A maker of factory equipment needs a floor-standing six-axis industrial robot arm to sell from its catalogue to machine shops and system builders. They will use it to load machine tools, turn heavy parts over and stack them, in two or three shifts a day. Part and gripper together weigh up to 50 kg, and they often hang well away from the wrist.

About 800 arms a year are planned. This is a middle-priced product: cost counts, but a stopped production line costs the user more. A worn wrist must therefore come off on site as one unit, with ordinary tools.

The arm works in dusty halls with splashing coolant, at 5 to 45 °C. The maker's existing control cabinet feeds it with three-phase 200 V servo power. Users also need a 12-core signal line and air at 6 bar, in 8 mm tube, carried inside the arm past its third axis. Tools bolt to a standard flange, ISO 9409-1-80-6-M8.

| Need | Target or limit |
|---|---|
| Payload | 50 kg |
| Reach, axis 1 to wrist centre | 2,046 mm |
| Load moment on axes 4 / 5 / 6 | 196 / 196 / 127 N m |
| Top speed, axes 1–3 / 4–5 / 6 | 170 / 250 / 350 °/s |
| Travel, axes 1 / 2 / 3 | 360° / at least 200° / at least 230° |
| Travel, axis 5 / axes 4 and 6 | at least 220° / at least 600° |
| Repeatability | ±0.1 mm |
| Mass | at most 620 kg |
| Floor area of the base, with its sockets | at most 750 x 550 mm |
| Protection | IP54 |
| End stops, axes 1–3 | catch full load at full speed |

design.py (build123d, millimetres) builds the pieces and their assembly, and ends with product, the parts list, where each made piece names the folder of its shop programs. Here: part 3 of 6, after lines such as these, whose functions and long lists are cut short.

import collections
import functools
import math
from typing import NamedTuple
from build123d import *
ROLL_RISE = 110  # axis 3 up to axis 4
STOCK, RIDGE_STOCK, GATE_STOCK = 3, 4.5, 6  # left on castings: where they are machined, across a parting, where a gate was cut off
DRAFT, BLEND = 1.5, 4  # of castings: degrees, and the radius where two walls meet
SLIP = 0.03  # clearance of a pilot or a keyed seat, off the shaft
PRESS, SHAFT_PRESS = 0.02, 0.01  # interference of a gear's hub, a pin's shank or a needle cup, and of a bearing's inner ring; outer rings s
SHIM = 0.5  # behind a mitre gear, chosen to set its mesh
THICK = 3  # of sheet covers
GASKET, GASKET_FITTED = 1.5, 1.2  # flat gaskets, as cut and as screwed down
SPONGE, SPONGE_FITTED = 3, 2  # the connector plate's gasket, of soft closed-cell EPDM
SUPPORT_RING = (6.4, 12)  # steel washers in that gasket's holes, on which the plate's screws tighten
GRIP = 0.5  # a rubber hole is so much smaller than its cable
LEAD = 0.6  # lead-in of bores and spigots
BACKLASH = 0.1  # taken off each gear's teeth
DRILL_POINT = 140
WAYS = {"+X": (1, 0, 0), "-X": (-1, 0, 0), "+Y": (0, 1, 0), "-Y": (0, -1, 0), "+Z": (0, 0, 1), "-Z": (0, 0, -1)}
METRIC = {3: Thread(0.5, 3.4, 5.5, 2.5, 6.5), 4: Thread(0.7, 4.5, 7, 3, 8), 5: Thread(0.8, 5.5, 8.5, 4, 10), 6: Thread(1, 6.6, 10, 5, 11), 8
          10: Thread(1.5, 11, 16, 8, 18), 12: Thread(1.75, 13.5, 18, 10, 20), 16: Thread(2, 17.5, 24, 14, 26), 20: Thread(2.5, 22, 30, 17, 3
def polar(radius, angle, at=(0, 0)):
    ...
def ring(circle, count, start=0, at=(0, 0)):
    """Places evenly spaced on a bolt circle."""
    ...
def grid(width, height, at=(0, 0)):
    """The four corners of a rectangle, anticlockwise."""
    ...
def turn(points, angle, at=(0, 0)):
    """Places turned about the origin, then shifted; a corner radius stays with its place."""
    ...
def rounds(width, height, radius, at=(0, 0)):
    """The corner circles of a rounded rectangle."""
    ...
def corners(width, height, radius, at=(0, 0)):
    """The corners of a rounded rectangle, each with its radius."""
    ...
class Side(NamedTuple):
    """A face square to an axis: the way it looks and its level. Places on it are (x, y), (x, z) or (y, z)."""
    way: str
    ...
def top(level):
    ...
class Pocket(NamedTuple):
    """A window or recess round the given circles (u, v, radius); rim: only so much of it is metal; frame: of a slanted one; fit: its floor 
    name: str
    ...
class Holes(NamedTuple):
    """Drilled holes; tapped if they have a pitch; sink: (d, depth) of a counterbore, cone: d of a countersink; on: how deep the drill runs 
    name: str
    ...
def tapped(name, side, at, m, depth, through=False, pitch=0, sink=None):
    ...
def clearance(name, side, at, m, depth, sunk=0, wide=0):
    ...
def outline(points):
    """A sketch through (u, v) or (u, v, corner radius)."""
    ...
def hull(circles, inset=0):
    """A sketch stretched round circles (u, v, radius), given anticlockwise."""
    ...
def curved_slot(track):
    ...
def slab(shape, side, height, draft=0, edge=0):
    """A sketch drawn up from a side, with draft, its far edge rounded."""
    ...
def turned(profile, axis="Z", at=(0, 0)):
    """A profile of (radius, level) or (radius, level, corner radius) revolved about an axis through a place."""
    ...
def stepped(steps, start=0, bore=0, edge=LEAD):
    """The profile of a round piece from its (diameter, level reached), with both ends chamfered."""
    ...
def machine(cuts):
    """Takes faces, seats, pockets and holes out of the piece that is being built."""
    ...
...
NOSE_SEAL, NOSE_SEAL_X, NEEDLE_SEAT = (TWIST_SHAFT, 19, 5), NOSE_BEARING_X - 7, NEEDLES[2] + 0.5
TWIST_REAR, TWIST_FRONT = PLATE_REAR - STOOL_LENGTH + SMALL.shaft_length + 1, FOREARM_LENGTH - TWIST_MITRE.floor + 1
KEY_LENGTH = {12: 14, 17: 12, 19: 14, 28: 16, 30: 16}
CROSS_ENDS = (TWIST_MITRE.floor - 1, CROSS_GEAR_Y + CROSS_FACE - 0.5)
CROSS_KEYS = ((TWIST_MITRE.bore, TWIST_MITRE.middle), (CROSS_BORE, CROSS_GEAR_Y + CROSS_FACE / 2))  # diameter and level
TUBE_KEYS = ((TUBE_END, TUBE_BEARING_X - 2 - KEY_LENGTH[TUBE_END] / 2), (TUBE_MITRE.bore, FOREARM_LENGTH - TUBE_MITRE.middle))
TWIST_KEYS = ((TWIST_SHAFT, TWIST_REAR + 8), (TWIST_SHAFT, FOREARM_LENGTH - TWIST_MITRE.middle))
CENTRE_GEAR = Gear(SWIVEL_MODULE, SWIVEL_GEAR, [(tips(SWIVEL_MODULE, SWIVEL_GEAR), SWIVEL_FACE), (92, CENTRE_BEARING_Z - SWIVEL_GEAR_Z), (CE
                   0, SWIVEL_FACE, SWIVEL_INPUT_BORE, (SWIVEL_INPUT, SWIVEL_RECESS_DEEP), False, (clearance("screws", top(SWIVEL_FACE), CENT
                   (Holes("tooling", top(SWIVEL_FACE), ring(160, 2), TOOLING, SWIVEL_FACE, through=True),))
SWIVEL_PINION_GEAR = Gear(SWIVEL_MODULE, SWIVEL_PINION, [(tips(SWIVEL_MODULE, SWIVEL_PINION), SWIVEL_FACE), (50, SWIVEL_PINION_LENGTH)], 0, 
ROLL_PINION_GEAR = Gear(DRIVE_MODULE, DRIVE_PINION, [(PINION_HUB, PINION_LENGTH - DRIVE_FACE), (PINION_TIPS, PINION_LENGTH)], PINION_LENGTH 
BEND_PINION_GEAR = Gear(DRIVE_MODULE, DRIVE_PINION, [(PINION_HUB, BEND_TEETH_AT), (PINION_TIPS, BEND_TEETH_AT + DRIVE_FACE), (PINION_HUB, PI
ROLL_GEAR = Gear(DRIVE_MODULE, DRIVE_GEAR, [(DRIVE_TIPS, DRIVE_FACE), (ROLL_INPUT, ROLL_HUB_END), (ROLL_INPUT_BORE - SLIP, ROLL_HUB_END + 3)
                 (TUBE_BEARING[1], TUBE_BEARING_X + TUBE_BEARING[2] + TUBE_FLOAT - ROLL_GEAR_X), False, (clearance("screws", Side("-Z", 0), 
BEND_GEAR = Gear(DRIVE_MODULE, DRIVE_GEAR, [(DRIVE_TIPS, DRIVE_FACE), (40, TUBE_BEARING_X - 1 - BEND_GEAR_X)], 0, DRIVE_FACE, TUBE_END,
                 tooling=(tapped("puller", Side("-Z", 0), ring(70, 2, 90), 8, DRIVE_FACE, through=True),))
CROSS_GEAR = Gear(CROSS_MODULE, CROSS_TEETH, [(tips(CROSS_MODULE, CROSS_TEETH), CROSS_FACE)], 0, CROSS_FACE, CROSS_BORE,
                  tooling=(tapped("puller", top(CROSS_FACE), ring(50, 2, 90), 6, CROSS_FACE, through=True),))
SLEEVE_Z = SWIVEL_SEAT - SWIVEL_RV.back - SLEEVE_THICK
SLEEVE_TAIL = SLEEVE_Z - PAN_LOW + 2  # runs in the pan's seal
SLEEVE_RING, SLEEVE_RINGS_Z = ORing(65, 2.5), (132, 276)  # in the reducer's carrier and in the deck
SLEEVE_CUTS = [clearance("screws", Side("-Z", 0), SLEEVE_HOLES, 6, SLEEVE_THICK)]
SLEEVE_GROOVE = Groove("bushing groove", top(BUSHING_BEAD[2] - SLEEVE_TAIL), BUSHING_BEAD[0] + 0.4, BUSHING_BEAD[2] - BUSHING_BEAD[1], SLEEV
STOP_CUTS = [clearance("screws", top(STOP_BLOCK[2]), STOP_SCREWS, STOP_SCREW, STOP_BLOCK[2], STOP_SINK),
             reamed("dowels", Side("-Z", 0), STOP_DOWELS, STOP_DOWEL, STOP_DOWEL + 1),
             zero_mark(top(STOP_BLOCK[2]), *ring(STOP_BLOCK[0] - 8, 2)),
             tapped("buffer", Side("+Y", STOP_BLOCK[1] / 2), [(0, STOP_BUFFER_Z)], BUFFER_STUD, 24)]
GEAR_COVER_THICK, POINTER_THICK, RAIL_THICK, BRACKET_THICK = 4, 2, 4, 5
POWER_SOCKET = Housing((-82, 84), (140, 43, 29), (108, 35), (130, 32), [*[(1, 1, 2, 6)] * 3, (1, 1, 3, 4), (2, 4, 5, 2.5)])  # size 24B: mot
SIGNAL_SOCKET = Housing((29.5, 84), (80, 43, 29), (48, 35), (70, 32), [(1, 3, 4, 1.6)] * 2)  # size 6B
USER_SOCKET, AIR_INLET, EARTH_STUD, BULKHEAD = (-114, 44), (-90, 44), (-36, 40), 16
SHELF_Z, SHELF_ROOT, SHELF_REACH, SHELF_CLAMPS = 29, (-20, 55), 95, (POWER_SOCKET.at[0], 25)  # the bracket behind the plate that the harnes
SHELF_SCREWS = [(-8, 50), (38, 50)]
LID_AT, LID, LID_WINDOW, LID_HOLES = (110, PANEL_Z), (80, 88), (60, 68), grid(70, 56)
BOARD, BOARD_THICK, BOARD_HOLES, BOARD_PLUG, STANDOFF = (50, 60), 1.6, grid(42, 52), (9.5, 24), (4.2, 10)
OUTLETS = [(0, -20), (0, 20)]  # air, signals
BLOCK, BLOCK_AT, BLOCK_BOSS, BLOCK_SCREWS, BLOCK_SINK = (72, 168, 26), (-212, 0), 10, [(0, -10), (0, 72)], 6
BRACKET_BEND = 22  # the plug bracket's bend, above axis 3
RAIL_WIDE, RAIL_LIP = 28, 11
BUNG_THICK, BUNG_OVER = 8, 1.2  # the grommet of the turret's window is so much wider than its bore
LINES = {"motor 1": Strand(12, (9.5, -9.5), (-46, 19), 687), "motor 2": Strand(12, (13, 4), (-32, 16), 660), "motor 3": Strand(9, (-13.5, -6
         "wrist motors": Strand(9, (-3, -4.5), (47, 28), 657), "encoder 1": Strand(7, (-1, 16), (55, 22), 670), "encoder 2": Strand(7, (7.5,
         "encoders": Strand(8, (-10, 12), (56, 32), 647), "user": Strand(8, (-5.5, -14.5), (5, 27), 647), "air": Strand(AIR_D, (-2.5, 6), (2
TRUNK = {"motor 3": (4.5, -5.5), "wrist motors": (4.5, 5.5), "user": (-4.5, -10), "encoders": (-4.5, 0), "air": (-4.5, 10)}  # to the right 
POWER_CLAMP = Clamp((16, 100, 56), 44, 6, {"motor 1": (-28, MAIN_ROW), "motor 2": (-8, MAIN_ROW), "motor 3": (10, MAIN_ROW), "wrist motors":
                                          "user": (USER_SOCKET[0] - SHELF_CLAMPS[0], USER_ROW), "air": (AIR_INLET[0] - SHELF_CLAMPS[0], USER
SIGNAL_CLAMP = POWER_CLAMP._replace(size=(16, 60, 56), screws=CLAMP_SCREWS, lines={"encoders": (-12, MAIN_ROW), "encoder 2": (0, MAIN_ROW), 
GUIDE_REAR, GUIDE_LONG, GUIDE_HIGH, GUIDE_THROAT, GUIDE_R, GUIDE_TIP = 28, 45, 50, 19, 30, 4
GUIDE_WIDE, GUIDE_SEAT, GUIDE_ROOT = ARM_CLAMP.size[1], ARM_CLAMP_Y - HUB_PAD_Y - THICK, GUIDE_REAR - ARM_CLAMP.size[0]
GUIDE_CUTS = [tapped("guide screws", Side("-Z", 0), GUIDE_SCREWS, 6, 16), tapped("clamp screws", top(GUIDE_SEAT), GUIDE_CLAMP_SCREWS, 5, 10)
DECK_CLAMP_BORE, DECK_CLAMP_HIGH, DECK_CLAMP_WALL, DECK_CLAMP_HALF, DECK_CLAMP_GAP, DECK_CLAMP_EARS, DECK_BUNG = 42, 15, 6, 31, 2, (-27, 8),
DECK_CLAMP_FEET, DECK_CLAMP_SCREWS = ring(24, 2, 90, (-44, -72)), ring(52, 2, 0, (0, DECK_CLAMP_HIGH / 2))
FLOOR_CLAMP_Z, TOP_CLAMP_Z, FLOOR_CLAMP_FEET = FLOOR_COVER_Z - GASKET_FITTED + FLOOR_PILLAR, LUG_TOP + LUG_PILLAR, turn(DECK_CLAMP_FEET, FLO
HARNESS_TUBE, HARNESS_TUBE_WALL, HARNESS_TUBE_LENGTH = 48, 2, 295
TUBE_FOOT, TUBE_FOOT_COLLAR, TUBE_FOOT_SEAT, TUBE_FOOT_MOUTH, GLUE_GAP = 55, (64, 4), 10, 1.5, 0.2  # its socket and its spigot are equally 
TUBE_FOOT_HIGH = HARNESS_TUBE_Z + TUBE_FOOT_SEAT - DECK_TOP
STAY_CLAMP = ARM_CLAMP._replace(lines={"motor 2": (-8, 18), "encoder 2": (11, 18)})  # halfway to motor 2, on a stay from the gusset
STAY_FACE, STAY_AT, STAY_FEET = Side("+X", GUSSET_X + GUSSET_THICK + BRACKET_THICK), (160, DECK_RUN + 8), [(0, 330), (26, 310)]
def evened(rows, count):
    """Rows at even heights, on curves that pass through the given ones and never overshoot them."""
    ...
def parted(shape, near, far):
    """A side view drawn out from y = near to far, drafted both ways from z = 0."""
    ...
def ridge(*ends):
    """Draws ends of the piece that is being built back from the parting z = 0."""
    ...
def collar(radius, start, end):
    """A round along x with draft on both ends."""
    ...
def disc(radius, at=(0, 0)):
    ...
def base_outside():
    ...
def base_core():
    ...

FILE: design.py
def make_base():
    return machined(base_outside(), base_core(), BASE_JIG + BASE_CUTS + PANEL_JIG)


@functools.cache
def turret_outside():
    low = DECK_LOW
    with BuildPart() as turret:
        add(turned([(0, low), (DECK_R + 1, low), (DECK_R, DECK_RIM, 6), (DECK_BOSS + 4, DECK_RIM + 8, 8), (DECK_BOSS, DECK_TOP, 14), (0, DECK_TOP)]))
        feet = [(*p, 19) for p in LARGE.holes(SWIVEL_MOTOR)]
        with BuildSketch(mode=Mode.PRIVATE) as stand:  # of motor 1
            add([disc(72, SWIVEL_MOTOR), hull(feet[::2]), hull(feet[1::2])])
            fillet(stand.vertices().filter_by(lambda v: math.dist(tuple(v)[:2], SWIVEL_MOTOR) < 73), 14)
        add(slab(stand.sketch.face(), top(low), SWIVEL_MOTOR_Z + STOCK - low, DRAFT))
        fillet(turret.edges(Select.NEW), BLEND)
        add(slab(outline(NECK), Side("-Y", NECK_BACK), NECK_BACK - WEB_FACE, edge=6))
        fillet(turret.edges(Select.NEW), BLEND)
        add(slab(outline(LUG), Side("-Y", NECK_BACK - 1), NECK_BACK - WEB_FACE, edge=5))
        add(slab(outline(WEB), Side("-Y", WEB_BACK), WEB_BACK - WEB_FACE - 4))
        add(turned([(0, DRUM_FACE - STOCK), (DRUM_R, DRUM_FACE - STOCK, 4), (DRUM_R, NECK_BACK + 2, 8), (DRUM_BACK, DRUM_MOTOR + STOCK), (0, DRUM_MOTOR + STOCK)], "Y", SHOULDER))
        add(slab(outline([(NECK_BACK - 5, DECK_RIM), (80, DECK_RIM), (70, DECK_TOP + 10, 20), (NECK_BACK - 5, 405)]), Side("+X", GUSSET_X), GUSSET_THICK))
        add(slab(hull(rounds(98, 116, 26, SHOULDER_POST_AT)), Side("-Y", WEB_BACK - 5), WEB_BACK - 5 - DRUM_FACE + STOCK))
        fillet(turret.edges(Select.NEW), BLEND)
        for stop in SHOULDER_STOPS:
            add(slab(outline(stop.places(corners(*STOP_PAD, 6), SHOULDER)), Side("-Y", WEB_BACK), WEB_BACK - SHOULDER_STOP_Y + STOCK, DRAFT))
        add(slab(disc(EYE_BOSS[0] / 2, FRONT_EYE), top(FRONT_EYE_Z - EYE_BOSS[1]), EYE_BOSS[1] + 2, DRAFT, 2))
        add(slab(hull([(FRONT_EYE[0] - 40, -62, 16), (FRONT_EYE[0], -62, 16), (*FRONT_EYE, 16)]), top(FRONT_EYE_Z - EYE_BOSS[1] - 8), EYE_BOSS[1], DRAFT, 6))
        seat, pilot = SHOULDER_RV.body / 2 - STOCK, LARGE.pilot / 2 - STOCK
        add(turned([(0, -110), (seat, -110), (seat, DRUM_FLOOR, 4), (pilot, DRUM_FLOOR), (pilot, 0), (0, 0)], "Y", SHOULDER), mode=Mode.SUBTRACT)
        add(slab(disc(HARNESS_WINDOW / 2 - STOCK, SHOULDER_POST_AT), Side("-Y", WEB_BACK + 1), 40), mode=Mode.SUBTRACT)  # way for the harness
    return turret.part


@functools.cache
def turret_core():
    """The gear room under the deck, and the pinion's way down to it."""
    low, recess, room, hole = DECK_LOW, SWIVEL_RV.output / 2 - STOCK, SWIVEL_ROOM / 2 - STOCK, SLEEVE / 2 - 4
    pinion, floor, roof, pilot = PINION_POCKET / 2 - RIDGE_STOCK, PINION_FLOOR + RIDGE_STOCK, SWIVEL_ROOM_TOP - STOCK, LARGE.pilot / 2 - STOCK
    with BuildPart() as core:
        add(turned([(0, low - 30), (recess - 2, low - 30), (recess, low), (recess - 0.5, DECK_SEAT - STOCK, 3), (room, DECK_SEAT - STOCK), (room - 1, roof, 2),
                    (hole, roof), (hole - 1, DECK_TOP + 25), (0, DECK_TOP + 25)]))
        add(turned([(0, floor), (pinion, floor, 3), (pinion, PINION_POCKET_TOP - 10), (pilot, PINION_POCKET_TOP), (pilot, SWIVEL_MOTOR_Z + STOCK), (pilot - 2, SWIVEL_MOTOR_Z + 30),
                    (0, SWIVEL_MOTOR_Z + 30)], "Z", SWIVEL_MOTOR))
    return core.part


HARNESS_CUTS = [tapped("lug pillars", top(LUG_TOP + 2), DECK_CLAMP_FEET, 6, 15, sink=(16, 2))]
HARNESS_JIG = [tapped("stay screws", STAY_FACE.down(BRACKET_THICK), STAY_FEET, 6, 14)]


def make_turret():
    return machined(turret_outside(), turret_core(), TURRET_JIG + HARNESS_JIG + TURRET_CUTS + HARNESS_CUTS)


def arm_section(height, rear, front, outer, inner, wall=0):
    middle = ARM_PARTING - 1.2 * wall
    return top(height).plane() * outline([(rear + wall, middle), (rear + wall + 3, outer + wall, 18 - wall), (front - wall - 3, outer + wall, 18 - wall), (front - wall, middle),
                                          (front - wall - 0.2 * (inner - wall - middle), inner - wall, 3), (rear + wall + 0.2 * (inner - wall - middle), inner - wall, 3)])


@functools.cache
def arm_outside():
    with BuildPart() as arm:
        loft([arm_section(*row) for row in evened(ARM_ROWS, ARM_SECTIONS)])
        for at, wide, narrow, rv in HUBS:
            recess = rv.output / 2 - STOCK
            add(turned([(0, ARM_SEAT + STOCK), (recess - 1, ARM_SEAT + STOCK), (recess, ARM_RIM), (wide - 1, ARM_RIM, 3), (wide, ARM_PARTING), (wide - 0.5, ARM_PLATE - 8, 10),
                        (narrow + 6, ARM_FACE + 26, 30), (narrow, ARM_FACE, 6), (0, ARM_FACE)], "Y", at))
        add(turned([(0, ARM_SEAT - 1), (ARM_LUG_R - 1, ARM_SEAT - 1), (ARM_LUG_R, ARM_PARTING), (ARM_LUG_R - 2, ARM_PARTING - 40, 18), (0, ARM_PARTING - 44)], "Y", ARM_LUG))
        for dog, at in ARM_DOGS:
            add(slab(outline(dog.corners(at)), Side("-Y", dog.level), dog.level - ARM_PARTING, -DRAFT))
        for at in ARM_TOOLING[2:]:
            add(slab(disc(TOOLING + 0.5, at), Side("-Y", ARM_PARTING), ARM_PARTING - ARM_TOOLING_SEAT, DRAFT))
        add(slab(outline(corners(ARM_HATCH[0] + 4, ARM_HATCH[1] + 4, 14, ARM_HATCH_AT)), Side("+Y", ARM_HATCH_Y - 8), 8, DRAFT))
        add(slab(disc(ARM_POCKET_D / 2 - STOCK - 1, ARM_POCKET), Side("-Y", ARM_PLATE - 2 - STOCK), 70, -DRAFT), mode=Mode.SUBTRACT)
    return arm.part


@functools.cache
def arm_core():
    with BuildPart() as core:
        rows = [(z, rear, front, outer - 2, inner if inner > ARM_SEAT else ARM_PLATE + ARM_WALL - 1) for z, rear, front, outer, inner in ARM_ROWS]
        loft([arm_section(*row, ARM_WALL) for row in evened(rows, ARM_SECTIONS)])
        for at, wide, narrow, _ in HUBS:
            inside, opening = ARM_FACE + ARM_WALL + 2, HUB_OPENING / 2 - STOCK - 1
            add(turned([(0, ARM_PLATE), (wide - 24, ARM_PLATE, 4), (wide - 24, ARM_PLATE - 10), (narrow - 8, ARM_FACE + 36), (narrow - 12, inside, 4), (opening + 1, inside),
                        (opening, ARM_FACE - 30), (0, ARM_FACE - 30)], "Y", at))
        add(slab(outline(corners(ARM_HATCH[0] - 36, ARM_HATCH[1] - 36, 16, ARM_HATCH_AT)), Side("+Y", ARM_PARTING), 70, DRAFT))
        add(slab(disc(ARM_LUG_R - 5, ARM_LUG), Side("-Y", ARM_SEAT), 24), mode=Mode.SUBTRACT)
        for dog, at in ARM_DOGS:
            add(slab(outline(dog.corners(at)), Side("-Y", ARM_SEAT), 22), mode=Mode.SUBTRACT)
        add(slab(disc(ARM_POCKET_D / 2 + 7, ARM_POCKET), Side("-Y", ARM_SEAT), ARM_SEAT - ARM_FACE), mode=Mode.SUBTRACT)
        for bead in NECK_BEADS:
            add(slab(hull(bead), Side("-Y", ARM_SEAT), ARM_SEAT - ARM_FACE), mode=Mode.SUBTRACT)
        add(slab(outline(corners(*ARM_CLAMP_PAD, 6, ARM_HATCH_AT)), Side("-Y", ARM_CLAMP_Y), ARM_WALL + 4), mode=Mode.SUBTRACT)
    return core.part

def make_lower_arm():
    return machined(arm_outside(), arm_core(), ARM_JIG + ARM_CUTS)


@functools.cache
def elbow_outside():
    face, inner = BRACKET_FACE - STOCK, ELBOW_MOTOR + STOCK
    with BuildPart() as elbow:
        add(turned([(0, face), (ELBOW_R - 1, face), (ELBOW_R, ELBOW_PARTING), (ELBOW_R - 4, inner), (0, inner)], "Y"))
        add(slab(outline(BRACKET), Side("-Y", ELBOW_PARTING), ELBOW_PARTING - face, DRAFT))
        add(slab(hull(BRACKET_WINDOW), Side("-Y", ELBOW_PARTING), ELBOW_PARTING - face, -DRAFT), mode=Mode.SUBTRACT)
        add(slab(outline(HAUNCH), Side("+Y", ELBOW_PARTING), inner - ELBOW_PARTING, 1))
        add(slab(hull(HOOD_EAR), Side("+Y", ELBOW_PARTING), HOOD_EAR_THICK, 3, 3))
        for at in HOOD_EAR_SCREWS:
            add(slab(disc(11, at), Side("-Y", ELBOW_PARTING), ELBOW_PARTING - HOOD_INSIDE + STOCK, 5))
        for at in ELBOW_TOOLING[1:]:
            add(slab(disc(ELBOW_RECESS[0] / 2, at), Side("-Y", BRACKET_FACE + ELBOW_RECESS[1]), ELBOW_RECESS[1] + STOCK, -5), mode=Mode.SUBTRACT)
    return elbow.part


@functools.cache
def elbow_core():
    seat, pilot = ELBOW_RV.body / 2 - STOCK, MEDIUM.pilot / 2 - STOCK
    return turned([(0, BRACKET_FACE - 30), (seat - 2, BRACKET_FACE - 30), (seat, BRACKET_FACE - STOCK), (seat - 1, ELBOW_FLOOR, 4), (pilot, ELBOW_FLOOR), (pilot - 1, ELBOW_MOTOR + 30), (0, ELBOW_MOTOR + 30)], "Y")


def make_elbow_housing():
    return machined(elbow_outside(), elbow_core(), ELBOW_JIG + ELBOW_CUTS)


@functools.cache
def case_outside():
    rear = Side("+X", CASE_REAR - STOCK)
    with BuildPart() as case:
        loft([Side("+X", x).plane() * hull([(0, 0, radius), (y, z, corner), (-y, z, corner)]) for x, radius, y, z, corner in CASE_ROWS], ruled=True)
        add(turned([(0, rear.level), (CASE_R[0], rear.level), (CASE_R[1], ROLL_SEAT + STOCK), (0, ROLL_SEAT + STOCK)], "X"))
        add(slab(outline(corners(50, 180, 6, (BRACKET_BACK + 20, 0))), rear, 90, 1, 4))  # pad for the bracket
        add(slab(outline(KEEL), rear, KEEL_END - rear.level, 1, 4))
        add(slab(outline(turn(KEEL_BEVEL, 0, (0, -ROLL_RISE))), Side("+Y", BRACKET_BACK), -2 * BRACKET_BACK), mode=Mode.SUBTRACT)
    return case.part


@functools.cache
def case_core():
    rear, seat = Side("+X", CASE_REAR - STOCK), ROLL_RV.body / 2 - STOCK
    with BuildPart() as core:
        add(turned([(0, rear.level), (seat, rear.level), (seat - 1, ROLL_SEAT + STOCK), (seat - 3, ROLL_SEAT + 30), (0, ROLL_SEAT + 30)], "X"))
        add(slab(hull([(*BEND_MOTOR, CASE_LOBE + 1), (*ROLL_MOTOR, CASE_LOBE + 1)]), rear, CASE_LOBE_END - rear.level, 1, 8))
        add(slab(outline(grid(230, 256, (0, 13))), rear.back(), 27, 2))
        for angle in CASE_LUGS:
            add(slab(hull([(*polar(CASE_LUGS_R, angle), TOOLING + 1), (*polar(CASE_R[1], angle), 2 * TOOLING)]), Side("+X", CASE_LUGS_X), CASE_LUG_THICK), mode=Mode.SUBTRACT)
    return core.part


def make_gear_case():
    return machined(case_outside(), case_core(), CASE_CUTS + CASE_JIG)


def hood_shape(wall):
    with BuildPart() as hood:
        with BuildSketch() as side:
            add(outline(HOOD_SIDE))
            if wall:
                offset(amount=-wall)
        for way in ("+Y", "-Y"):
            add(slab(side.sketch.face(), Side(way, 0), HOOD_HALF - wall, DRAFT, HOOD_EDGE - wall))
    return hood.part


@functools.cache
def hood_outside():
    with BuildPart() as hood:
        add(hood_shape(0))
        split(bisect_by=Side("+X", HOOD_FRONT).plane(), keep=Keep.BOTTOM)
        add(slab(outline(corners(OUTLET[0] + 4, OUTLET[1] + 4, 8, OUTLET_AT)), top(HOOD_TOP - HOOD_WALL + 1), OUTLET_Z - HOOD_TOP + HOOD_WALL - 1))
    return hood.part


@functools.cache
def hood_room():
    """The inside, open at the front, beside the motor plate and round the elbow drum, motor 3 and the harness."""
    reach, drum = HOOD_FRONT + 30, (0, -ROLL_RISE)
    with BuildPart() as room:
        add(hood_shape(HOOD_WALL))
        add(slab(outline([(HOOD_OPEN, HOOD_LOW - 10), (reach, HOOD_LOW - 10), (reach, HOOD_LOW + 22), (HOOD_OPEN, HOOD_LOW + 22, 8)]), Side("+Y", -HOOD_HALF - 5), 2 * HOOD_HALF + 10))
        add(slab(outline([(HOOD_OPEN + 12, HOOD_LOW), (reach, HOOD_LOW), (reach, -36), (HOOD_OPEN + 12, -36, 16)]), Side("+Y", 0), HOOD_HALF + 5))
        add(slab(outline([(0, HOOD_LOW), (reach, HOOD_LOW), (reach, 114), (PLATE_REAR - 3, 114, 4), (PLATE_REAR - 3, 60, 6), (78, 60, 20), (42, 24), (0, 24)]), Side("-Y", 0), HOOD_HALF + 5))
        add(slab(disc(ELBOW_R + 5, drum), Side("-Y", 0), HOOD_HALF + 5))
        add(slab(outline(corners(OUTLET[0] - 26, OUTLET[1] - 30, 8, OUTLET_AT)), top(0), OUTLET_Z + 5))
    return room.part


def make_hood():
    return machined(hood_outside(), hood_room(), HOOD_CUTS + HOOD_JIG)


@functools.cache
def duct_outside(at_shoulder):
    duct = SHOULDER_DUCT if at_shoulder else ELBOW_DUCT
    face = Side("+Y", TRAY_FACE - 2)
    with BuildPart() as tray:
        add(slab(outline(duct.edge), face, TRAY_BACK - TRAY_FACE + 2, DRAFT, 2))
        add(slab(hull(duct.post), face, duct.root + 2 - face.level, 1))
        fillet(tray.edges(Select.NEW).group_by(Axis.Y)[-1], BLEND - 1)
        add(slab(hull(turn(HUB_PAD, duct.guide)), Side("+Y", TRAY_BACK), HUB_PAD_Y + 2 - TRAY_BACK, 50))
    return tray.part


@functools.cache
def duct_core(at_shoulder):
    duct = SHOULDER_DUCT if at_shoulder else ELBOW_DUCT
    face = Side("+Y", TRAY_FACE - 2)
    with BuildPart() as core:
        add(slab(hull(duct.post, POST_WALL), face, duct.root - POST_FLOOR - 1 - face.level, 1, 4))
        add(slab(hull(duct.post, POST_WALL), face.back(), 70, 2))
    return core.part


def make_shoulder_duct():
    return machined(duct_outside(True), duct_core(True), SHOULDER_DUCT_CUTS)


def make_elbow_duct():
    return machined(duct_outside(False), duct_core(False), ELBOW_DUCT_CUTS)


def cover_shape(duct, wall):
    joint, bevel = TRAY_FACE + 2, COVER_TOP + COVER_BEVEL
    with BuildPart() as cover:
        with BuildSketch() as plan:
            add(outline(duct.edge))
            if wall:
                offset(amount=-wall)
        extrude(Side("-Y", joint).plane() * plan.sketch.face(), joint - bevel - wall * 0.4, dir=WAYS["-Y"], taper=DRAFT)
        extrude(cover.faces().sort_by(Axis.Y)[0], COVER_BEVEL - wall * 0.6, taper=42)
    return cover.part


def cover_outside(at_shoulder):
    return cover_shape(SHOULDER_DUCT if at_shoulder else ELBOW_DUCT, 0)


def cover_core(at_shoulder):
    duct = SHOULDER_DUCT if at_shoulder else ELBOW_DUCT
    with BuildPart() as core:
        add(cover_shape(duct, COVER_WALL))
        for at in duct.screws:
            add(slab(disc(COVER_BOSS + 1, at), Side("+Y", COVER_TOP), TRAY_FACE - COVER_TOP + 2, DRAFT), mode=Mode.SUBTRACT)
        add(slab(outline(duct.edge), Side("+Y", TRAY_FACE + 2), 20, 3))
    return core.part


def make_shoulder_cover():
    return machined(cover_outside(True), cover_core(True), SHOULDER_COVER_CUTS)


def make_elbow_cover():
    return machined(cover_outside(False), cover_core(False), ELBOW_COVER_CUTS)


def neck_flange(start, end):
    """Where forearm and wrist meet, drafted from the parting z = 0."""
    half, high, corner = NECK_FLANGE[0] / 2, NECK_FLANGE[1] / 2, NECK_FLANGE[2]
    back = half - high * math.tan(math.radians(DRAFT))
    with BuildPart() as flange:
        add(slab(outline([(half, 0), (back, high, corner), (-back, high, corner), (-half, 0), (-back, -high, corner), (back, -high, corner)]), Side("+X", start - 1), end - start + 2))
        ridge(Side("-X", start), Side("+X", end))
    return flange.part


@functools.cache
def forearm_outside():
    front = FOREARM_ROOT + FOREARM_FLANGE_THICK
    with BuildPart() as forearm:
        with BuildSketch():
            with BuildLine():
                Spline(*FOREARM_ROWS)
                Polyline(FOREARM_ROWS[-1], (FOREARM_ROWS[-1][0], 0), (front - 2, 0), (front - 2, FOREARM_ROWS[0][1] + 4), (front + 5, FOREARM_ROWS[0][1] + 4), FOREARM_ROWS[0])
            make_face()
        revolve(axis=Axis.X)
        add(collar(*FOREARM_BAND))
        add(neck_flange(FOREARM_END - NECK_FLANGE_THICK - RIDGE_STOCK, FOREARM_END + RIDGE_STOCK))
        for d, start, end in ((ROLL_RV_RECESS, FOREARM_ROOT - FOREARM_PILOT, FOREARM_ROOT), (FOREARM_FLANGE, FOREARM_ROOT, front), (NECK_SPIGOT, FOREARM_END, SPIGOT_TIP)):
            add(collar(d / 2 + STOCK, start - RIDGE_STOCK, end + RIDGE_STOCK))
        for at in RAIL_SCREWS:
            add(slab(disc(13, at), top(30), RAIL_Z - 30, 3, 1.5))
    return forearm.part


@functools.cache
def forearm_core():
    wide, narrow, lip = ROLL_RV_RECESS / 2 - 8, FOREARM_BORE / 2 - STOCK, FOREARM_END - FOREARM_LIP
    band, start, end = FOREARM_BAND
    rows = sorted([*FOREARM_ROWS[:-1], (start + FOREARM_WALL, band), (end - FOREARM_WALL - 2, band)])
    return turned([(0, FOREARM_ROOT - 60), (wide, FOREARM_ROOT - 57), (wide, FOREARM_ROOT + 10), *[(radius - FOREARM_WALL, x) for x, radius in rows],
                   (FOREARM_ROWS[-1][1] - FOREARM_WALL, lip - 16), (narrow, lip), (narrow, SPIGOT_TIP + 50), (0, SPIGOT_TIP + 51)], "X")


FOREARM_ROOT_TURNED = [(0, FOREARM_ROOT - FOREARM_PILOT), (ROLL_RV_RECESS / 2 - LEAD, FOREARM_ROOT - FOREARM_PILOT), (ROLL_RV_RECESS / 2 - SLIP / 2, FOREARM_ROOT - FOREARM_PILOT + LEAD), (ROLL_RV_RECESS / 2 - SLIP / 2, FOREARM_ROOT),
                       (FOREARM_FLANGE / 2 - 1, FOREARM_ROOT), (FOREARM_FLANGE / 2, FOREARM_ROOT + 1), (FOREARM_FLANGE / 2, FOREARM_ROOT + FOREARM_FLANGE_THICK)]
FOREARM_NECK_R = FOREARM_ROWS[0][1] + 0.7
NECK_REACH, NECK_BACK_R = 62, FOREARM_ROWS[-1][1] + 0.7  # the flange's back face is turned between these radii
FOREARM_END_TURNED = [(NECK_SPIGOT / 2 - LEAD, SPIGOT_TIP), ((NECK_SPIGOT - SLIP) / 2, SPIGOT_TIP - LEAD), ((NECK_SPIGOT - SLIP) / 2, FOREARM_END), (NECK_REACH, FOREARM_END)]
FOREARM_END_BORED = [(NECK_BEARING[1] / 2 + LEAD, SPIGOT_TIP), (NECK_BEARING[1] / 2, SPIGOT_TIP - LEAD), (NECK_BEARING[1] / 2, NECK_BEARING_X), (NECK_SEAL[1] / 2 + LEAD, NECK_BEARING_X),
                     (NECK_SEAL[1] / 2, NECK_BEARING_X - 2 * LEAD), (NECK_SEAL[1] / 2, NECK_SEAL_X), (FOREARM_BORE / 2, NECK_SEAL_X), (FOREARM_BORE / 2, FOREARM_END - FOREARM_LIP - 6)]
FOREARM_GROOVES = [(NECK_SPIGOT - 2 * NECK_RING.deep, NECK_SPIGOT, NECK_RING_X - NECK_RING.wide / 2, NECK_RING_X + NECK_RING.wide / 2),  # floor, outside, from, to
                   (2 * NECK_BACK_R, 2 * NECK_REACH, FOREARM_END - NECK_FLANGE_THICK - 6, FOREARM_END - NECK_FLANGE_THICK)]


def make_forearm():
    front = FOREARM_ROOT + FOREARM_FLANGE_THICK
    with BuildPart() as forearm:
        add(forearm_outside())
        add(forearm_core(), mode=Mode.SUBTRACT)
        add(turned([*FOREARM_ROOT_TURNED, (FOREARM_NECK_R, front), (FOREARM_NECK_R, front + 8), (100, front + 8), (100, FOREARM_ROOT - 20), (0, FOREARM_ROOT - 20)], "X"), mode=Mode.SUBTRACT)
        add(turned([*FOREARM_END_BORED[::-1], *FOREARM_END_TURNED, (NECK_REACH, SPIGOT_TIP + 10), (0, SPIGOT_TIP + 10), (0, FOREARM_END_BORED[-1][1])], "X"), mode=Mode.SUBTRACT)
        for floor, outside, start, end in FOREARM_GROOVES:
            add(turned([(floor / 2, start), (outside / 2, start), (outside / 2, end), (floor / 2, end)], "X"), mode=Mode.SUBTRACT)
        machine([NECK_GROOVE, *NECK_SEATS, *FOREARM_JIG])
    return forearm.part


@functools.cache
def head_outside():
    near, far, neck, boss = -HEAD_HALF - RIDGE_STOCK, SPIGOT_END + RIDGE_STOCK, NECK_END - RIDGE_STOCK, SPIGOT / 2 + STOCK
    with BuildPart() as head:
        add(turned([(0, near - 1), (HEAD_R, near - 1), (HEAD_R, HEAD_HALF - 2, 4), (boss, HEAD_HALF, 1), (boss, far + 1), (0, far + 1)], "Y"))
        add(turned([(0, NECK_END + 10), (NECK_R, NECK_END + 10), (NECK_R - 0.5, -10), (0, -10)], "X"))
        fillet(head.edges(Select.NEW), BLEND - 1)
        ridge(Side("-Y", near), Side("+Y", far))
        add(neck_flange(neck, NECK_END + NECK_BLOCK))
    return head.part


@functools.cache
def head_core():
    room = HEAD_ROOM / 2 - STOCK
    with BuildPart() as core:
        add(turned([(0, -HEAD_HALF - 31), (room, -HEAD_HALF - 30), (room, HEAD_ROOM_END - STOCK, 3), (0, HEAD_ROOM_END - STOCK)], "Y"))
        add(turned([(0, NECK_END - 31), (room, NECK_END - 30), (room, -24), (room - 6, -14), (0, -14)], "X"))
    return core.part


def make_wrist_housing():
    return machined(head_outside(), head_core(), HEAD_CUTS + HEAD_JIG)


@functools.cache
def body_outside():
    front = TWIST_SEAT + RIDGE_STOCK
    with BuildPart() as wrist:
        add(turned([(0, LAY), (TUNNEL_R - 2, LAY), (56, LAY + 14, 10), (BODY_R, LAY + 24, 6), (BODY_R, front + 1), (0, front + 1)], "X"))
        add(parted(outline([(LAY, -28), (front + 1, -30), (front + 1, 30), (LAY, 28)]), BODY_IN + 6, GEARBOX_FLOOR))
        ridge(Side("+X", front))
        add(turned([(0, TUNNEL_END), (TUNNEL_R, TUNNEL_END + 1, 10), (TUNNEL_R, GEARBOX_FLOOR), (0, GEARBOX_FLOOR)], "Y", (LAY, 0)))
        add(parted(hull([(0, 0, BODY_BOSS), (LAY, 0, 31)]), BODY_IN, GEARBOX_FLOOR))
        add(parted(hull([(0, 0, GEARBOX_R), (LAY, 0, GEARBOX_R)]), GEARBOX_BACK, GEARBOX_FACE + RIDGE_STOCK))
        near, far, half = LEG
        add(parted(outline([(near, 0), (near + 1.6, -half, 10), (far - 1.6, -half, 6), (far, 0), (far - 1.6, half, 6), (near + 1.6, half, 10)]), CHEEK_IN - RIDGE_STOCK, -BODY_IN))
    return wrist.part


def make_wrist_body():
    return machined(body_outside(), None, BODY_CUTS + BODY_JIG + BODY_PAIRED)


@functools.cache
def cheek_outside():
    joint = Side("-Y", CHEEK_IN + STOCK)
    with BuildPart() as cheek:
        add(slab(disc(CHEEK_R), joint, joint.level - CHEEK_OUT, 2, 6))
        add(slab(outline(corners(*CHEEK_LEG, 16, (CHEEK_LEG[0] / 2, 0))), joint, joint.level - CHEEK_LEG_OUT, 2, 4))
        with BuildSketch(mode=Mode.PRIVATE) as pockets:
            Circle(CHEEK_DISH / 2)
            Circle(CHEEK_HUB / 2, mode=Mode.SUBTRACT)
            with PolarLocations(CHEEK_DISH / 2, CHEEK_RIBS, CHEEK_RIB_ANGLE):
                Rectangle(CHEEK_DISH, CHEEK_RIB, mode=Mode.SUBTRACT)
            fillet(pockets.vertices(), BLEND)
        for pocket in pockets.faces():
            add(slab(pocket, Side("+Y", CHEEK_OUT), CHEEK_DISH_FLOOR - CHEEK_OUT, 20), mode=Mode.SUBTRACT)
    return cheek.part


def make_wrist_cheek():
    return machined(cheek_outside(), None, CHEEK_CUTS + CHEEK_JIG + CHEEK_SINKS + CHEEK_PAIRED)


# ================================================================ milled and turned pieces
def make_motor_plate():
    with BuildPart() as plate:
        add(slab(hull(PLATE_EDGE), Side("+X", PLATE_REAR), PLATE_THICK))
        machine(PLATE_JIG + PLATE_CUTS + PLATE_EDGE_JIG)
    return plate.part


def make_motor_stool():
    with BuildPart() as stool:
        with BuildSketch(Plane.XY.offset(-MOTOR_PILOT)):
            Rectangle(SMALL.square, SMALL.square)
        extrude(amount=STOOL_LENGTH + MOTOR_PILOT)
        machine(STOOL_CUTS + STOOL_JIG)
    return stool.part


def make_stop_block():
    with BuildPart() as block:
        Box(*STOP_BLOCK, align=(Align.CENTER, Align.CENTER, Align.MIN))
        machine(STOP_CUTS)
    return block.part


def make_stop_slider():
    with BuildPart() as slider:
        extrude(curved_slot(SLIDER), SLIDER_HIGH, dir=WAYS["+Z"])
        machine(SLIDER_SOCKETS)
    return slider.part


def make_crush_tube():
    with BuildPart() as crush_tube:
        with BuildSketch():
            Circle(CRUSH_TUBE / 2)
            Circle(CRUSH_TUBE / 2 - CRUSH_WALL, mode=Mode.SUBTRACT)
        extrude(amount=CRUSH_LENGTH)
    return crush_tube.part


STOP_PIN_PROFILE = stepped([(STOP_PIN[0] + 2 * PRESS, STOP_PIN[1]), (STOP_PIN_HEAD[0], STOP_PIN[1] + STOP_PIN_HEAD[1])], edge=1)


def make_stop_pin():
    """Quenched and tempered bar, which bends before it breaks. It hangs by its head."""
    return turned(STOP_PIN_PROFILE)


def recessed(profile, d, depth, at_start, mouth=LEAD):
    """A stepped profile with a recess in one end, its mouth chamfered."""
    if at_start:
        z, last = profile[0][1], profile[:-2] if profile[-1][0] else profile[:-1]
        return [*last, (last[-1][0], z + depth), (d / 2, z + depth), (d / 2, z + mouth), (d / 2 + mouth, z)]
    z = profile[-2][1]
    return [*profile[:-2], (d / 2 + mouth, z), (d / 2, z - mouth), (d / 2, z - depth), (0, z - depth), profile[-1]]


def grooved(profile, level, d, width):
    """A stepped profile with a groove from the level up."""
    k = next(k for k, p in enumerate(profile) if p[1] > level)
    r = profile[k][0]
    return [*profile[:k], (r, level), (d / 2, level), (d / 2, level + width), (r, level + width), *profile[k:]]


def clip_groove(profile, d, level, way):
    """The groove for a circlip that bears at the level and lies that way from it."""
    _, floor, slot, *_ = CIRCLIPS[d]
    return grooved(profile, level - slot * (way < 0), floor, slot)


TOOL_PROFILE = recessed(stepped([(WRIST_RV_RECESS - SLIP, 0), (TOOL_D, TOOL_THICK)], -3), *TOOL_RECESS, False)
GUARD_PROFILE = recessed(stepped([(2 * BODY_R, GUARD_LENGTH)], 0, TOOL_D + 2), WRIST_RV.body, WRIST_RV.front - WRIST_RV.thick + 0.2, True)
SLEEVE_PROFILE = stepped([(SLEEVE - 2 * SLIP, 0), (SLEEVE_FLANGE, SLEEVE_THICK), (SLEEVE - 2 * SLIP, DECK_TOP - SLEEVE_Z)], -SLEEVE_TAIL, SLEEVE_BORE, 1)

for ring_z in SLEEVE_RINGS_Z:
    SLEEVE_PROFILE = grooved(SLEEVE_PROFILE, ring_z - SLEEVE_Z - SLEEVE_RING.wide / 2, SLEEVE - 2 * SLEEVE_RING.deep, SLEEVE_RING.wide)


def make_tool_flange():
    with BuildPart() as flange:
        add(turned(TOOL_PROFILE))
        machine(TOOL_CUTS + TOOL_JIG)
    return flange.part


def make_flange_guard():
    with BuildPart() as guard:
        add(turned(GUARD_PROFILE))
        machine(GUARD_CUTS)
    return guard.part


def make_cable_sleeve():
    with BuildPart() as sleeve:
        add(turned(SLEEVE_PROFILE))
        machine([SLEEVE_GROOVE, *SLEEVE_CUTS])
    return sleeve.part


def make_harness_tube():
    with BuildPart() as harness_tube:
        with BuildSketch():
            Circle(HARNESS_TUBE / 2)
            Circle(HARNESS_TUBE / 2 - HARNESS_TUBE_WALL, mode=Mode.SUBTRACT)
        extrude(amount=HARNESS_TUBE_LENGTH)
    return harness_tube.part


TUBE_FOOT_PROFILE = recessed(stepped([(TUBE_FOOT, -TUBE_FOOT_COLLAR[1]), (TUBE_FOOT_COLLAR[0], 0), (SLEEVE_BORE - GLUE_GAP, TUBE_FOOT_SEAT)], -TUBE_FOOT_HIGH, HARNESS_TUBE - 2 * HARNESS_TUBE_WALL, 1),
                             HARNESS_TUBE + GLUE_GAP, TUBE_FOOT_SEAT, True, TUBE_FOOT_MOUTH)


def make_tube_foot():
    return turned(TUBE_FOOT_PROFILE)


def make_loop_guide():
    """A seat for the clamp, and two round cheeks in front of it."""
    with BuildPart() as guide:
        with BuildSketch():
            with Locations((GUIDE_REAR, 0)):
                Rectangle(GUIDE_LONG, GUIDE_WIDE, align=(Align.MAX, Align.CENTER))
        extrude(amount=GUIDE_SEAT)
        with BuildSketch() as cheeks:
            with Locations(*ring(GUIDE_THROAT + 2 * GUIDE_R, 2, 90, (GUIDE_ROOT, 0))):
                Circle(GUIDE_R)
            with Locations((GUIDE_ROOT, 0)):
                Rectangle(GUIDE_LONG, GUIDE_WIDE, align=(Align.MAX, Align.CENTER), mode=Mode.INTERSECT)
            fillet(cheeks.vertices().group_by(Axis.X)[0], GUIDE_TIP)
        extrude(amount=GUIDE_HIGH)
        machine(GUIDE_CUTS)
    return guide.part


def keyseat(d, level):
    """For a round-ended key on the +x side of a shaft."""
    width, depth, _ = KEYS[d]
    half = (KEY_LENGTH[d] - width) / 2
    return Pocket("keyseat", Side("+X", d / 2 + 0.5), [(0, level - half, width / 2), (0, level + half, width / 2)], depth + 0.5)


CROSS_SEAT, TUBE_SEAT = CROSS_BEARING[0] + SHAFT_PRESS, NECK_BEARING[0] + SHAFT_PRESS
CROSS_STEPS = [(TWIST_MITRE.bore, TWIST_MITRE.back + SHIM), (CROSS_SEAT, CROSS_BEARING_Y[0] + CROSS_BEARING[2]), (CROSS_COLLAR, CROSS_BEARING_Y[1]), (CROSS_SEAT, CROSS_GEAR_Y), (CROSS_BORE - SLIP, CROSS_ENDS[1])]
CROSS_PROFILE = stepped(CROSS_STEPS, CROSS_ENDS[0])
CROSS_JIG = [tapped("end screw", top(CROSS_ENDS[1]), [(0, 0)], 6, 15)]
TUBE_STEPS = [(TUBE_END + PRESS, TUBE_BEARING_X - 1), (TUBE_SEAT, TUBE_BEARING_X + TUBE_BEARING[2]), (TUBE, NECK_BEARING_X), (TUBE_SEAT, TUBE_FRONT)]
CUP_R, INNER_CUP_R, NOSE_R, NOSE_SEAL_R = (NEEDLES[1] - PRESS) / 2, (INNER_NEEDLES[1] - PRESS) / 2, NOSE_BEARING[1] / 2, NOSE_SEAL[1] / 2
TUBE_NOSE = [(NOSE_R + LEAD, TUBE_FRONT), (NOSE_R, TUBE_FRONT - LEAD), (NOSE_R, NOSE_BEARING_X), (NOSE_SEAL_R + LEAD, NOSE_BEARING_X), (NOSE_SEAL_R, NOSE_BEARING_X - 2 * LEAD), (NOSE_SEAL_R, NOSE_SEAL_X),
             (INNER_WAY / 2, NOSE_SEAL_X)]
TUBE_TAIL = [(NEEDLES[1] / 2 + LEAD, TUBE_REAR), (CUP_R, TUBE_REAR + LEAD), (CUP_R, TUBE_REAR + NEEDLE_SEAT), (INNER_WAY / 2, TUBE_REAR + NEEDLE_SEAT)]
INNER_MOUTH, POINT_SLOPE = INNER_DEPTH - INNER_NEEDLES[2] - 1, 1 / math.tan(math.radians(DRILL_POINT / 2))
INNER_SEAT = [(INNER_WAY / 2, INNER_MOUTH), (INNER_CUP_R, INNER_MOUTH + (INNER_WAY / 2 - INNER_CUP_R) * POINT_SLOPE), (INNER_CUP_R, INNER_DEPTH), (INNER_DRILL / 2, INNER_DEPTH),  # radius, depth
              (INNER_DRILL / 2, INNER_DEPTH + 1), (TUBE_BORE / 2, INNER_DEPTH + 1 + (INNER_DRILL - TUBE_BORE) / 2 * POINT_SLOPE)]
TUBE_PROFILE = [*clip_groove(stepped(TUBE_STEPS, TUBE_REAR), TUBE_END, BEND_GEAR_X, -1)[:-2], *TUBE_NOSE, *[(r, TUBE_FRONT - depth) for r, depth in INNER_SEAT],
                *[(r, TUBE_REAR + depth) for r, depth in INNER_SEAT[::-1]], *TUBE_TAIL[::-1]]
NOSE_GROOVE = clip_seat("+Z", NOSE_BEARING_X + NOSE_BEARING[2], NOSE_BEARING[1])
TWIST_PROFILE = clip_groove(stepped([(TWIST_SHAFT, TWIST_FRONT)], TWIST_REAR), TWIST_SHAFT, NOSE_BEARING_X, -1)
CROSS_CUTS, TUBE_CUTS, TWIST_CUTS = ([keyseat(*key) for key in keys] for keys in (CROSS_KEYS, TUBE_KEYS, TWIST_KEYS))


def make_cross_shaft():
    return machined(turned(CROSS_PROFILE), None, CROSS_CUTS + CROSS_JIG)


def make_bend_tube():
    return machined(turned(TUBE_PROFILE), None, [NOSE_GROOVE, *TUBE_CUTS])


def make_twist_shaft():
    return machined(turned(TWIST_PROFILE), None, TWIST_CUTS)


# ================================================================ gears
def flank(module, teeth):
    """Radius and half angle of a 20 degree involute tooth, from where the involute begins to the tip."""
    def involute(angle):
        return math.tan(angle) - angle

    pitch, pressure = module * teeth / 2, math.radians(20)
    base = pitch * math.cos(pressure)
    low = max(base, pitch - 1.25 * module)
    radii = [low + (pitch + module - low) * (k / 4) ** 1.3 for k in range(5)]
    return [(r, math.degrees((math.pi * module / 2 - BACKLASH) / 2 / pitch + involute(pressure) - involute(math.acos(base / r)))) for r in radii]


def gear_profile(gear):
    profile = stepped(gear.steps, 0, gear.bore)
    return recessed(profile, *gear.recess, True) if gear.recess else profile


def spur(gear):
    """A tooth and the keyway lie toward +x."""
    half, root = 180 / gear.teeth, gear.module * (gear.teeth / 2 - 1.25)
    side = [(r, half - angle) for r, angle in flank(gear.module, gear.teeth)]
    with BuildSketch() as gap:
        with BuildLine():
            for way in (1, -1):
                Spline(*[polar(r, way * angle) for r, angle in side])
                if side[0][0] > root + 0.01:
                    Line(polar(root, way * side[0][1]), polar(side[0][0], way * side[0][1]))
            ThreePointArc(polar(root, side[0][1]), (root, 0), polar(root, -side[0][1]))
            Polyline(polar(*side[-1]), (side[-1][0] + gear.module, 0), polar(side[-1][0], -side[-1][1]))
        make_face()
    with BuildPart() as wheel:
        add(turned(gear_profile(gear)))
        with BuildSketch(Plane.XY.offset(gear.start)) as gaps:
            with PolarLocations(0, gear.teeth, half):
                add(gap.sketch)
        extrude(gaps.sketch, gear.end - gear.start, mode=Mode.SUBTRACT)
        if gear.keyed:
            width, _, depth = KEYS[gear.bore]
            Box(gear.bore / 2 + depth, width, gear.steps[-1][1], align=(Align.MIN, Align.CENTER, Align.MIN), mode=Mode.SUBTRACT)
        machine(gear.holes + gear.tooling)
    return wheel.part


def make_centre_gear():
    return spur(CENTRE_GEAR)


def make_swivel_pinion():
    return spur(SWIVEL_PINION_GEAR)


def make_roll_pinion():
    return spur(ROLL_PINION_GEAR)


def make_bend_pinion():
    return spur(BEND_PINION_GEAR)


def make_roll_gear():
    return spur(ROLL_GEAR)


def make_bend_gear():
    return spur(BEND_GEAR)


def make_cross_gear():
    return spur(CROSS_GEAR)


# ================================================================ sheet pieces and the board
class Sheet(NamedTuple):
    """Laser-cut sheet on z = 0. Tabs stand up from its edge y = 0, bent at a radius of one thickness; each is drawn from the end of its bend."""
    thick: float
    base: Face
    tabs: tuple = ()
    drilled: tuple = ()


def pierced(edge, *openings):
    """A sketch with openings: other sketches, or (diameter, places)."""
    with BuildSketch() as shape:
        add(edge)
        for opening in openings:
            if isinstance(opening, tuple):
                with Locations(*opening[1]):
                    Circle(opening[0] / 2, mode=Mode.SUBTRACT)
            else:
                add(opening, mode=Mode.SUBTRACT)
    return shape.sketch.face()


def folded(sheet):
    t = sheet.thick
    with BuildPart() as piece:
        extrude(sheet.base, t, dir=WAYS["+Z"])
        for tab in sheet.tabs:
            root = tab.edges().sort_by(Axis.Y)[0].bounding_box()
            revolve(Plane.XZ * outline(grid(root.size.X, t, (root.center().X, t / 2))), Axis((0, 0, 2 * t), WAYS["+X"]), 90)
            extrude(Plane.XZ.offset(-t) * Pos(0, 2 * t) * tab, t, dir=WAYS["+Y"])
        machine(sheet.drilled)
    return piece.part


def passing(m, places):
    return METRIC[m].clear, places


def clamp_cap():
    """Half a ring with two ears."""
    with BuildSketch() as cap:
        Circle(DECK_CLAMP_BORE / 2 + DECK_CLAMP_WALL)
        RectangleRounded(2 * DECK_CLAMP_EARS[1], 2 * DECK_CLAMP_HALF, 2)
        split(bisect_by=Plane.YZ.offset(DECK_CLAMP_GAP / 2))
        Circle(DECK_CLAMP_BORE / 2, mode=Mode.SUBTRACT)
    return cap.sketch.face()


MAIN_SOCKETS = (POWER_SOCKET, SIGNAL_SOCKET)
MAIN_SCREWS = [p for socket in MAIN_SOCKETS for p in grid(*socket.holes, socket.at)]
CONNECTOR_PLATE = Sheet(PANEL_THICK, pierced(outline(corners(*PANEL, 8, (0, PANEL_Z))), passing(6, [*PANEL_HOLES, EARTH_STUD]), passing(4, SHELF_SCREWS), (BULKHEAD + 0.4, [USER_SOCKET, AIR_INLET]),
                                             outline(corners(*LID_WINDOW, 4, LID_AT)), *[outline(corners(*socket.cutout, 2, socket.at)) for socket in MAIN_SOCKETS]),
                        drilled=[tapped("screws", top(PANEL_THICK), MAIN_SCREWS + turn(LID_HOLES, 0, LID_AT), 4, PANEL_THICK, through=True)])
BATTERY_LID = Sheet(THICK, pierced(outline(corners(*LID, 5)), passing(4, LID_HOLES)), drilled=[Holes("standoffs", top(THICK), BOARD_HOLES, STANDOFF[0], THICK, through=True)])
HUB_RING = Sheet(THICK, pierced(disc(HUB_COVER / 2), hull(HUB_WINDOW), passing(6, GUIDE_SCREWS)))
HATCH = Sheet(THICK, pierced(outline(corners(*ARM_HATCH, 12, ARM_HATCH_AT)), passing(5, ARM_HATCH_HOLES)))
OUTLET_PLATE = Sheet(THICK, pierced(outline(corners(*OUTLET, 6, OUTLET_AT)), passing(4, OUTLET_HOLES), (BULKHEAD + 0.4, turn(OUTLETS, 0, OUTLET_AT))))
GEAR_COVER_EDGE = [(0, 0, GEARBOX_R + 2), (LAY, 0, GEARBOX_R + 2)]
GEAR_COVER = Sheet(GEAR_COVER_THICK, pierced(hull(GEAR_COVER_EDGE)), drilled=[clearance("screws", top(GEAR_COVER_THICK), GEARBOX_SCREWS, 4, GEAR_COVER_THICK)])
GEAR_GASKET = Sheet(GASKET, pierced(hull(GEAR_COVER_EDGE), hull(GEAR_COVER_EDGE, GEARBOX_R + 2 - GEARBOX_ROOM), (4.3, GEARBOX_SCREWS)))
PANEL_GASKET = Sheet(SPONGE, pierced(outline(corners(*PANEL, 8, (0, PANEL_Z))), outline(corners(*PANEL_WINDOW, 12, (0, PANEL_Z))), (SUPPORT_RING[1] - GRIP, PANEL_HOLES)))
LID_GASKET = Sheet(GASKET, pierced(outline(corners(*LID, 5)), outline(corners(*LID_WINDOW, 4)), passing(4, LID_HOLES)))
FLOOR_COVER = Sheet(THICK, pierced(disc(FLOOR_COVER_D / 2), passing(5, FLOOR_COVER_HOLES), passing(6, FLOOR_CLAMP_FEET)))
FLOOR_GASKET = Sheet(GASKET, pierced(disc(FLOOR_COVER_D / 2), disc(BASE_R - BASE_WALL), passing(5, FLOOR_COVER_HOLES)))
DECK_CLAMP_EDGE = [(-DECK_CLAMP_GAP / 2, -DECK_CLAMP_HALF), (-DECK_CLAMP_GAP / 2, DECK_CLAMP_HALF), (DECK_CLAMP_EARS[0], DECK_CLAMP_HALF), (DECK_CLAMP_EARS[0], -33, 2),
                   (-54, -46, 8), (-54, -94, 8), (-34, -94, 8), (-20, -40, 8)]
DECK_CLAMP = Sheet(DECK_CLAMP_HIGH, pierced(outline(DECK_CLAMP_EDGE), disc(DECK_CLAMP_BORE / 2)),
                   drilled=[clearance("pillar screws", top(DECK_CLAMP_HIGH), DECK_CLAMP_FEET, 6, DECK_CLAMP_HIGH), clearance("cap screws", Side("-X", DECK_CLAMP_EARS[0]), DECK_CLAMP_SCREWS, 5, -DECK_CLAMP_EARS[0])])
DECK_CLAMP_CAP = Sheet(DECK_CLAMP_HIGH, clamp_cap(), drilled=[tapped("screws", Side("-X", DECK_CLAMP_GAP / 2), DECK_CLAMP_SCREWS, 5, 14, through=True)])
STAY_CLAMP_SCREWS = ring(2 * STAY_CLAMP.screws, 2, 90, STAY_AT)
CABLE_STAY = Sheet(BRACKET_THICK, pierced(outline([(-10, 340, 5), (-10, 322, 5), (18, 298, 5), (40, 298, 5), (170, 335, 5), (170, 405, 5), (150, 405, 5), (140, 350, 10)]), passing(6, STAY_FEET)),
                   drilled=[tapped("clamp screws", top(BRACKET_THICK), STAY_CLAMP_SCREWS, 5, BRACKET_THICK, through=True)])
SLEEVE_GROMMET = Sheet(BUNG_THICK, pierced(disc(DECK_BUNG / 2), *[(line.d - GRIP, [line.lane]) for line in LINES.values()]))
WINDOW_GROMMET = Sheet(BUNG_THICK, pierced(disc((HARNESS_WINDOW + BUNG_OVER) / 2), *[(LINES[name].d - GRIP, [(row, across)]) for name, (across, row) in TRUNK.items()]))
SHELF_END, SHELF_SIDE = -SHELF_REACH - 12, SHELF_CLAMPS[0] - POWER_CLAMP.size[1] / 2 - 1
SHELF_CLAMP_SCREWS = [(across + way * clamp.screws, -SHELF_REACH) for across, clamp in zip(SHELF_CLAMPS, (POWER_CLAMP, SIGNAL_CLAMP)) for way in (-1, 1)]
SHELF_TAB = SHELF_SCREWS[0][1] + 9 - SHELF_Z - 2 * BRACKET_THICK
HARNESS_BRACKET = Sheet(BRACKET_THICK, outline([(SHELF_SIDE, SHELF_END, 5), (SHELF_ROOT[1], SHELF_END, 5), (SHELF_ROOT[1], 0), (SHELF_ROOT[0], 0), (SHELF_ROOT[0], -20, 10), (SHELF_SIDE, 12 - SHELF_REACH, 5)]),
                        [outline([(SHELF_ROOT[0], 0), (SHELF_ROOT[1], 0), (SHELF_ROOT[1], SHELF_TAB, 5), (SHELF_ROOT[0], SHELF_TAB, 5)])],
                        [tapped("plate screws", Side("+Y", 2 * BRACKET_THICK), turn(SHELF_SCREWS, 0, (0, -SHELF_Z)), 4, BRACKET_THICK, through=True),
                         tapped("clamp screws", top(BRACKET_THICK), SHELF_CLAMP_SCREWS, 5, BRACKET_THICK, through=True)])
BLOCK_REAR, BLOCK_FRONT, BLOCK_Y = -BLOCK_AT[0] + BLOCK[0] / 2, -BLOCK_AT[0] - BLOCK[0] / 2, ELBOW_MOTOR + 2 * BRACKET_THICK
PLUG_BRACKET = Sheet(BRACKET_THICK, pierced(outline([(92, -57, 6), (114, -57, 6), (128, -24, 6), (BLOCK_REAR - 14, -16, 6), (BLOCK_REAR, -6, 3), (BLOCK_REAR, 0), (140, 0, 6), (114, 13, 6), (92, 13, 6)]),
                                            passing(6, [(-x, z - BRACKET_BEND) for x, z in BRACKET_HOLES])),
                     [outline([(BLOCK_FRONT, 0), (BLOCK_REAR, 0), (BLOCK_REAR, BLOCK[1] / 2 - BLOCK_Y, 5), (BLOCK_FRONT, BLOCK[1] / 2 - BLOCK_Y, 5)])],
                     [tapped("block screws", Side("+Y", 2 * BRACKET_THICK), [(-BLOCK_AT[0] - x, y - ELBOW_MOTOR) for x, y in BLOCK_SCREWS], 4, BRACKET_THICK, through=True)])
RAIL_COMB = [(x + side * RAIL_TAB[0] / 2, *corner) for x in RAIL_TABS[::-1] for side in (1, -1) for corner in [(RAIL_LIP, 3), (RAIL_TAB[1], 6)][::side]]
HOSE_RAIL = Sheet(RAIL_THICK, pierced(outline([(RAIL_FROM, -RAIL_WIDE, 4), (RAIL_TO, -RAIL_WIDE, 4), (RAIL_TO, 0), (RAIL_FROM, 0)]), passing(5, turn(RAIL_SCREWS, 0, (0, -RAIL_WIDE / 2)))),
                  [pierced(outline([(RAIL_FROM, 0), (RAIL_TO, 0), (RAIL_TO, RAIL_LIP, 3), *RAIL_COMB, (RAIL_FROM, RAIL_LIP, 3)]), (7, [(x, RAIL_TAB[1] - 10) for x in RAIL_TABS]))])
POINTER_HEIGHT = INDEX_Z + 3 - INDEX_SEAT - 2 * POINTER_THICK
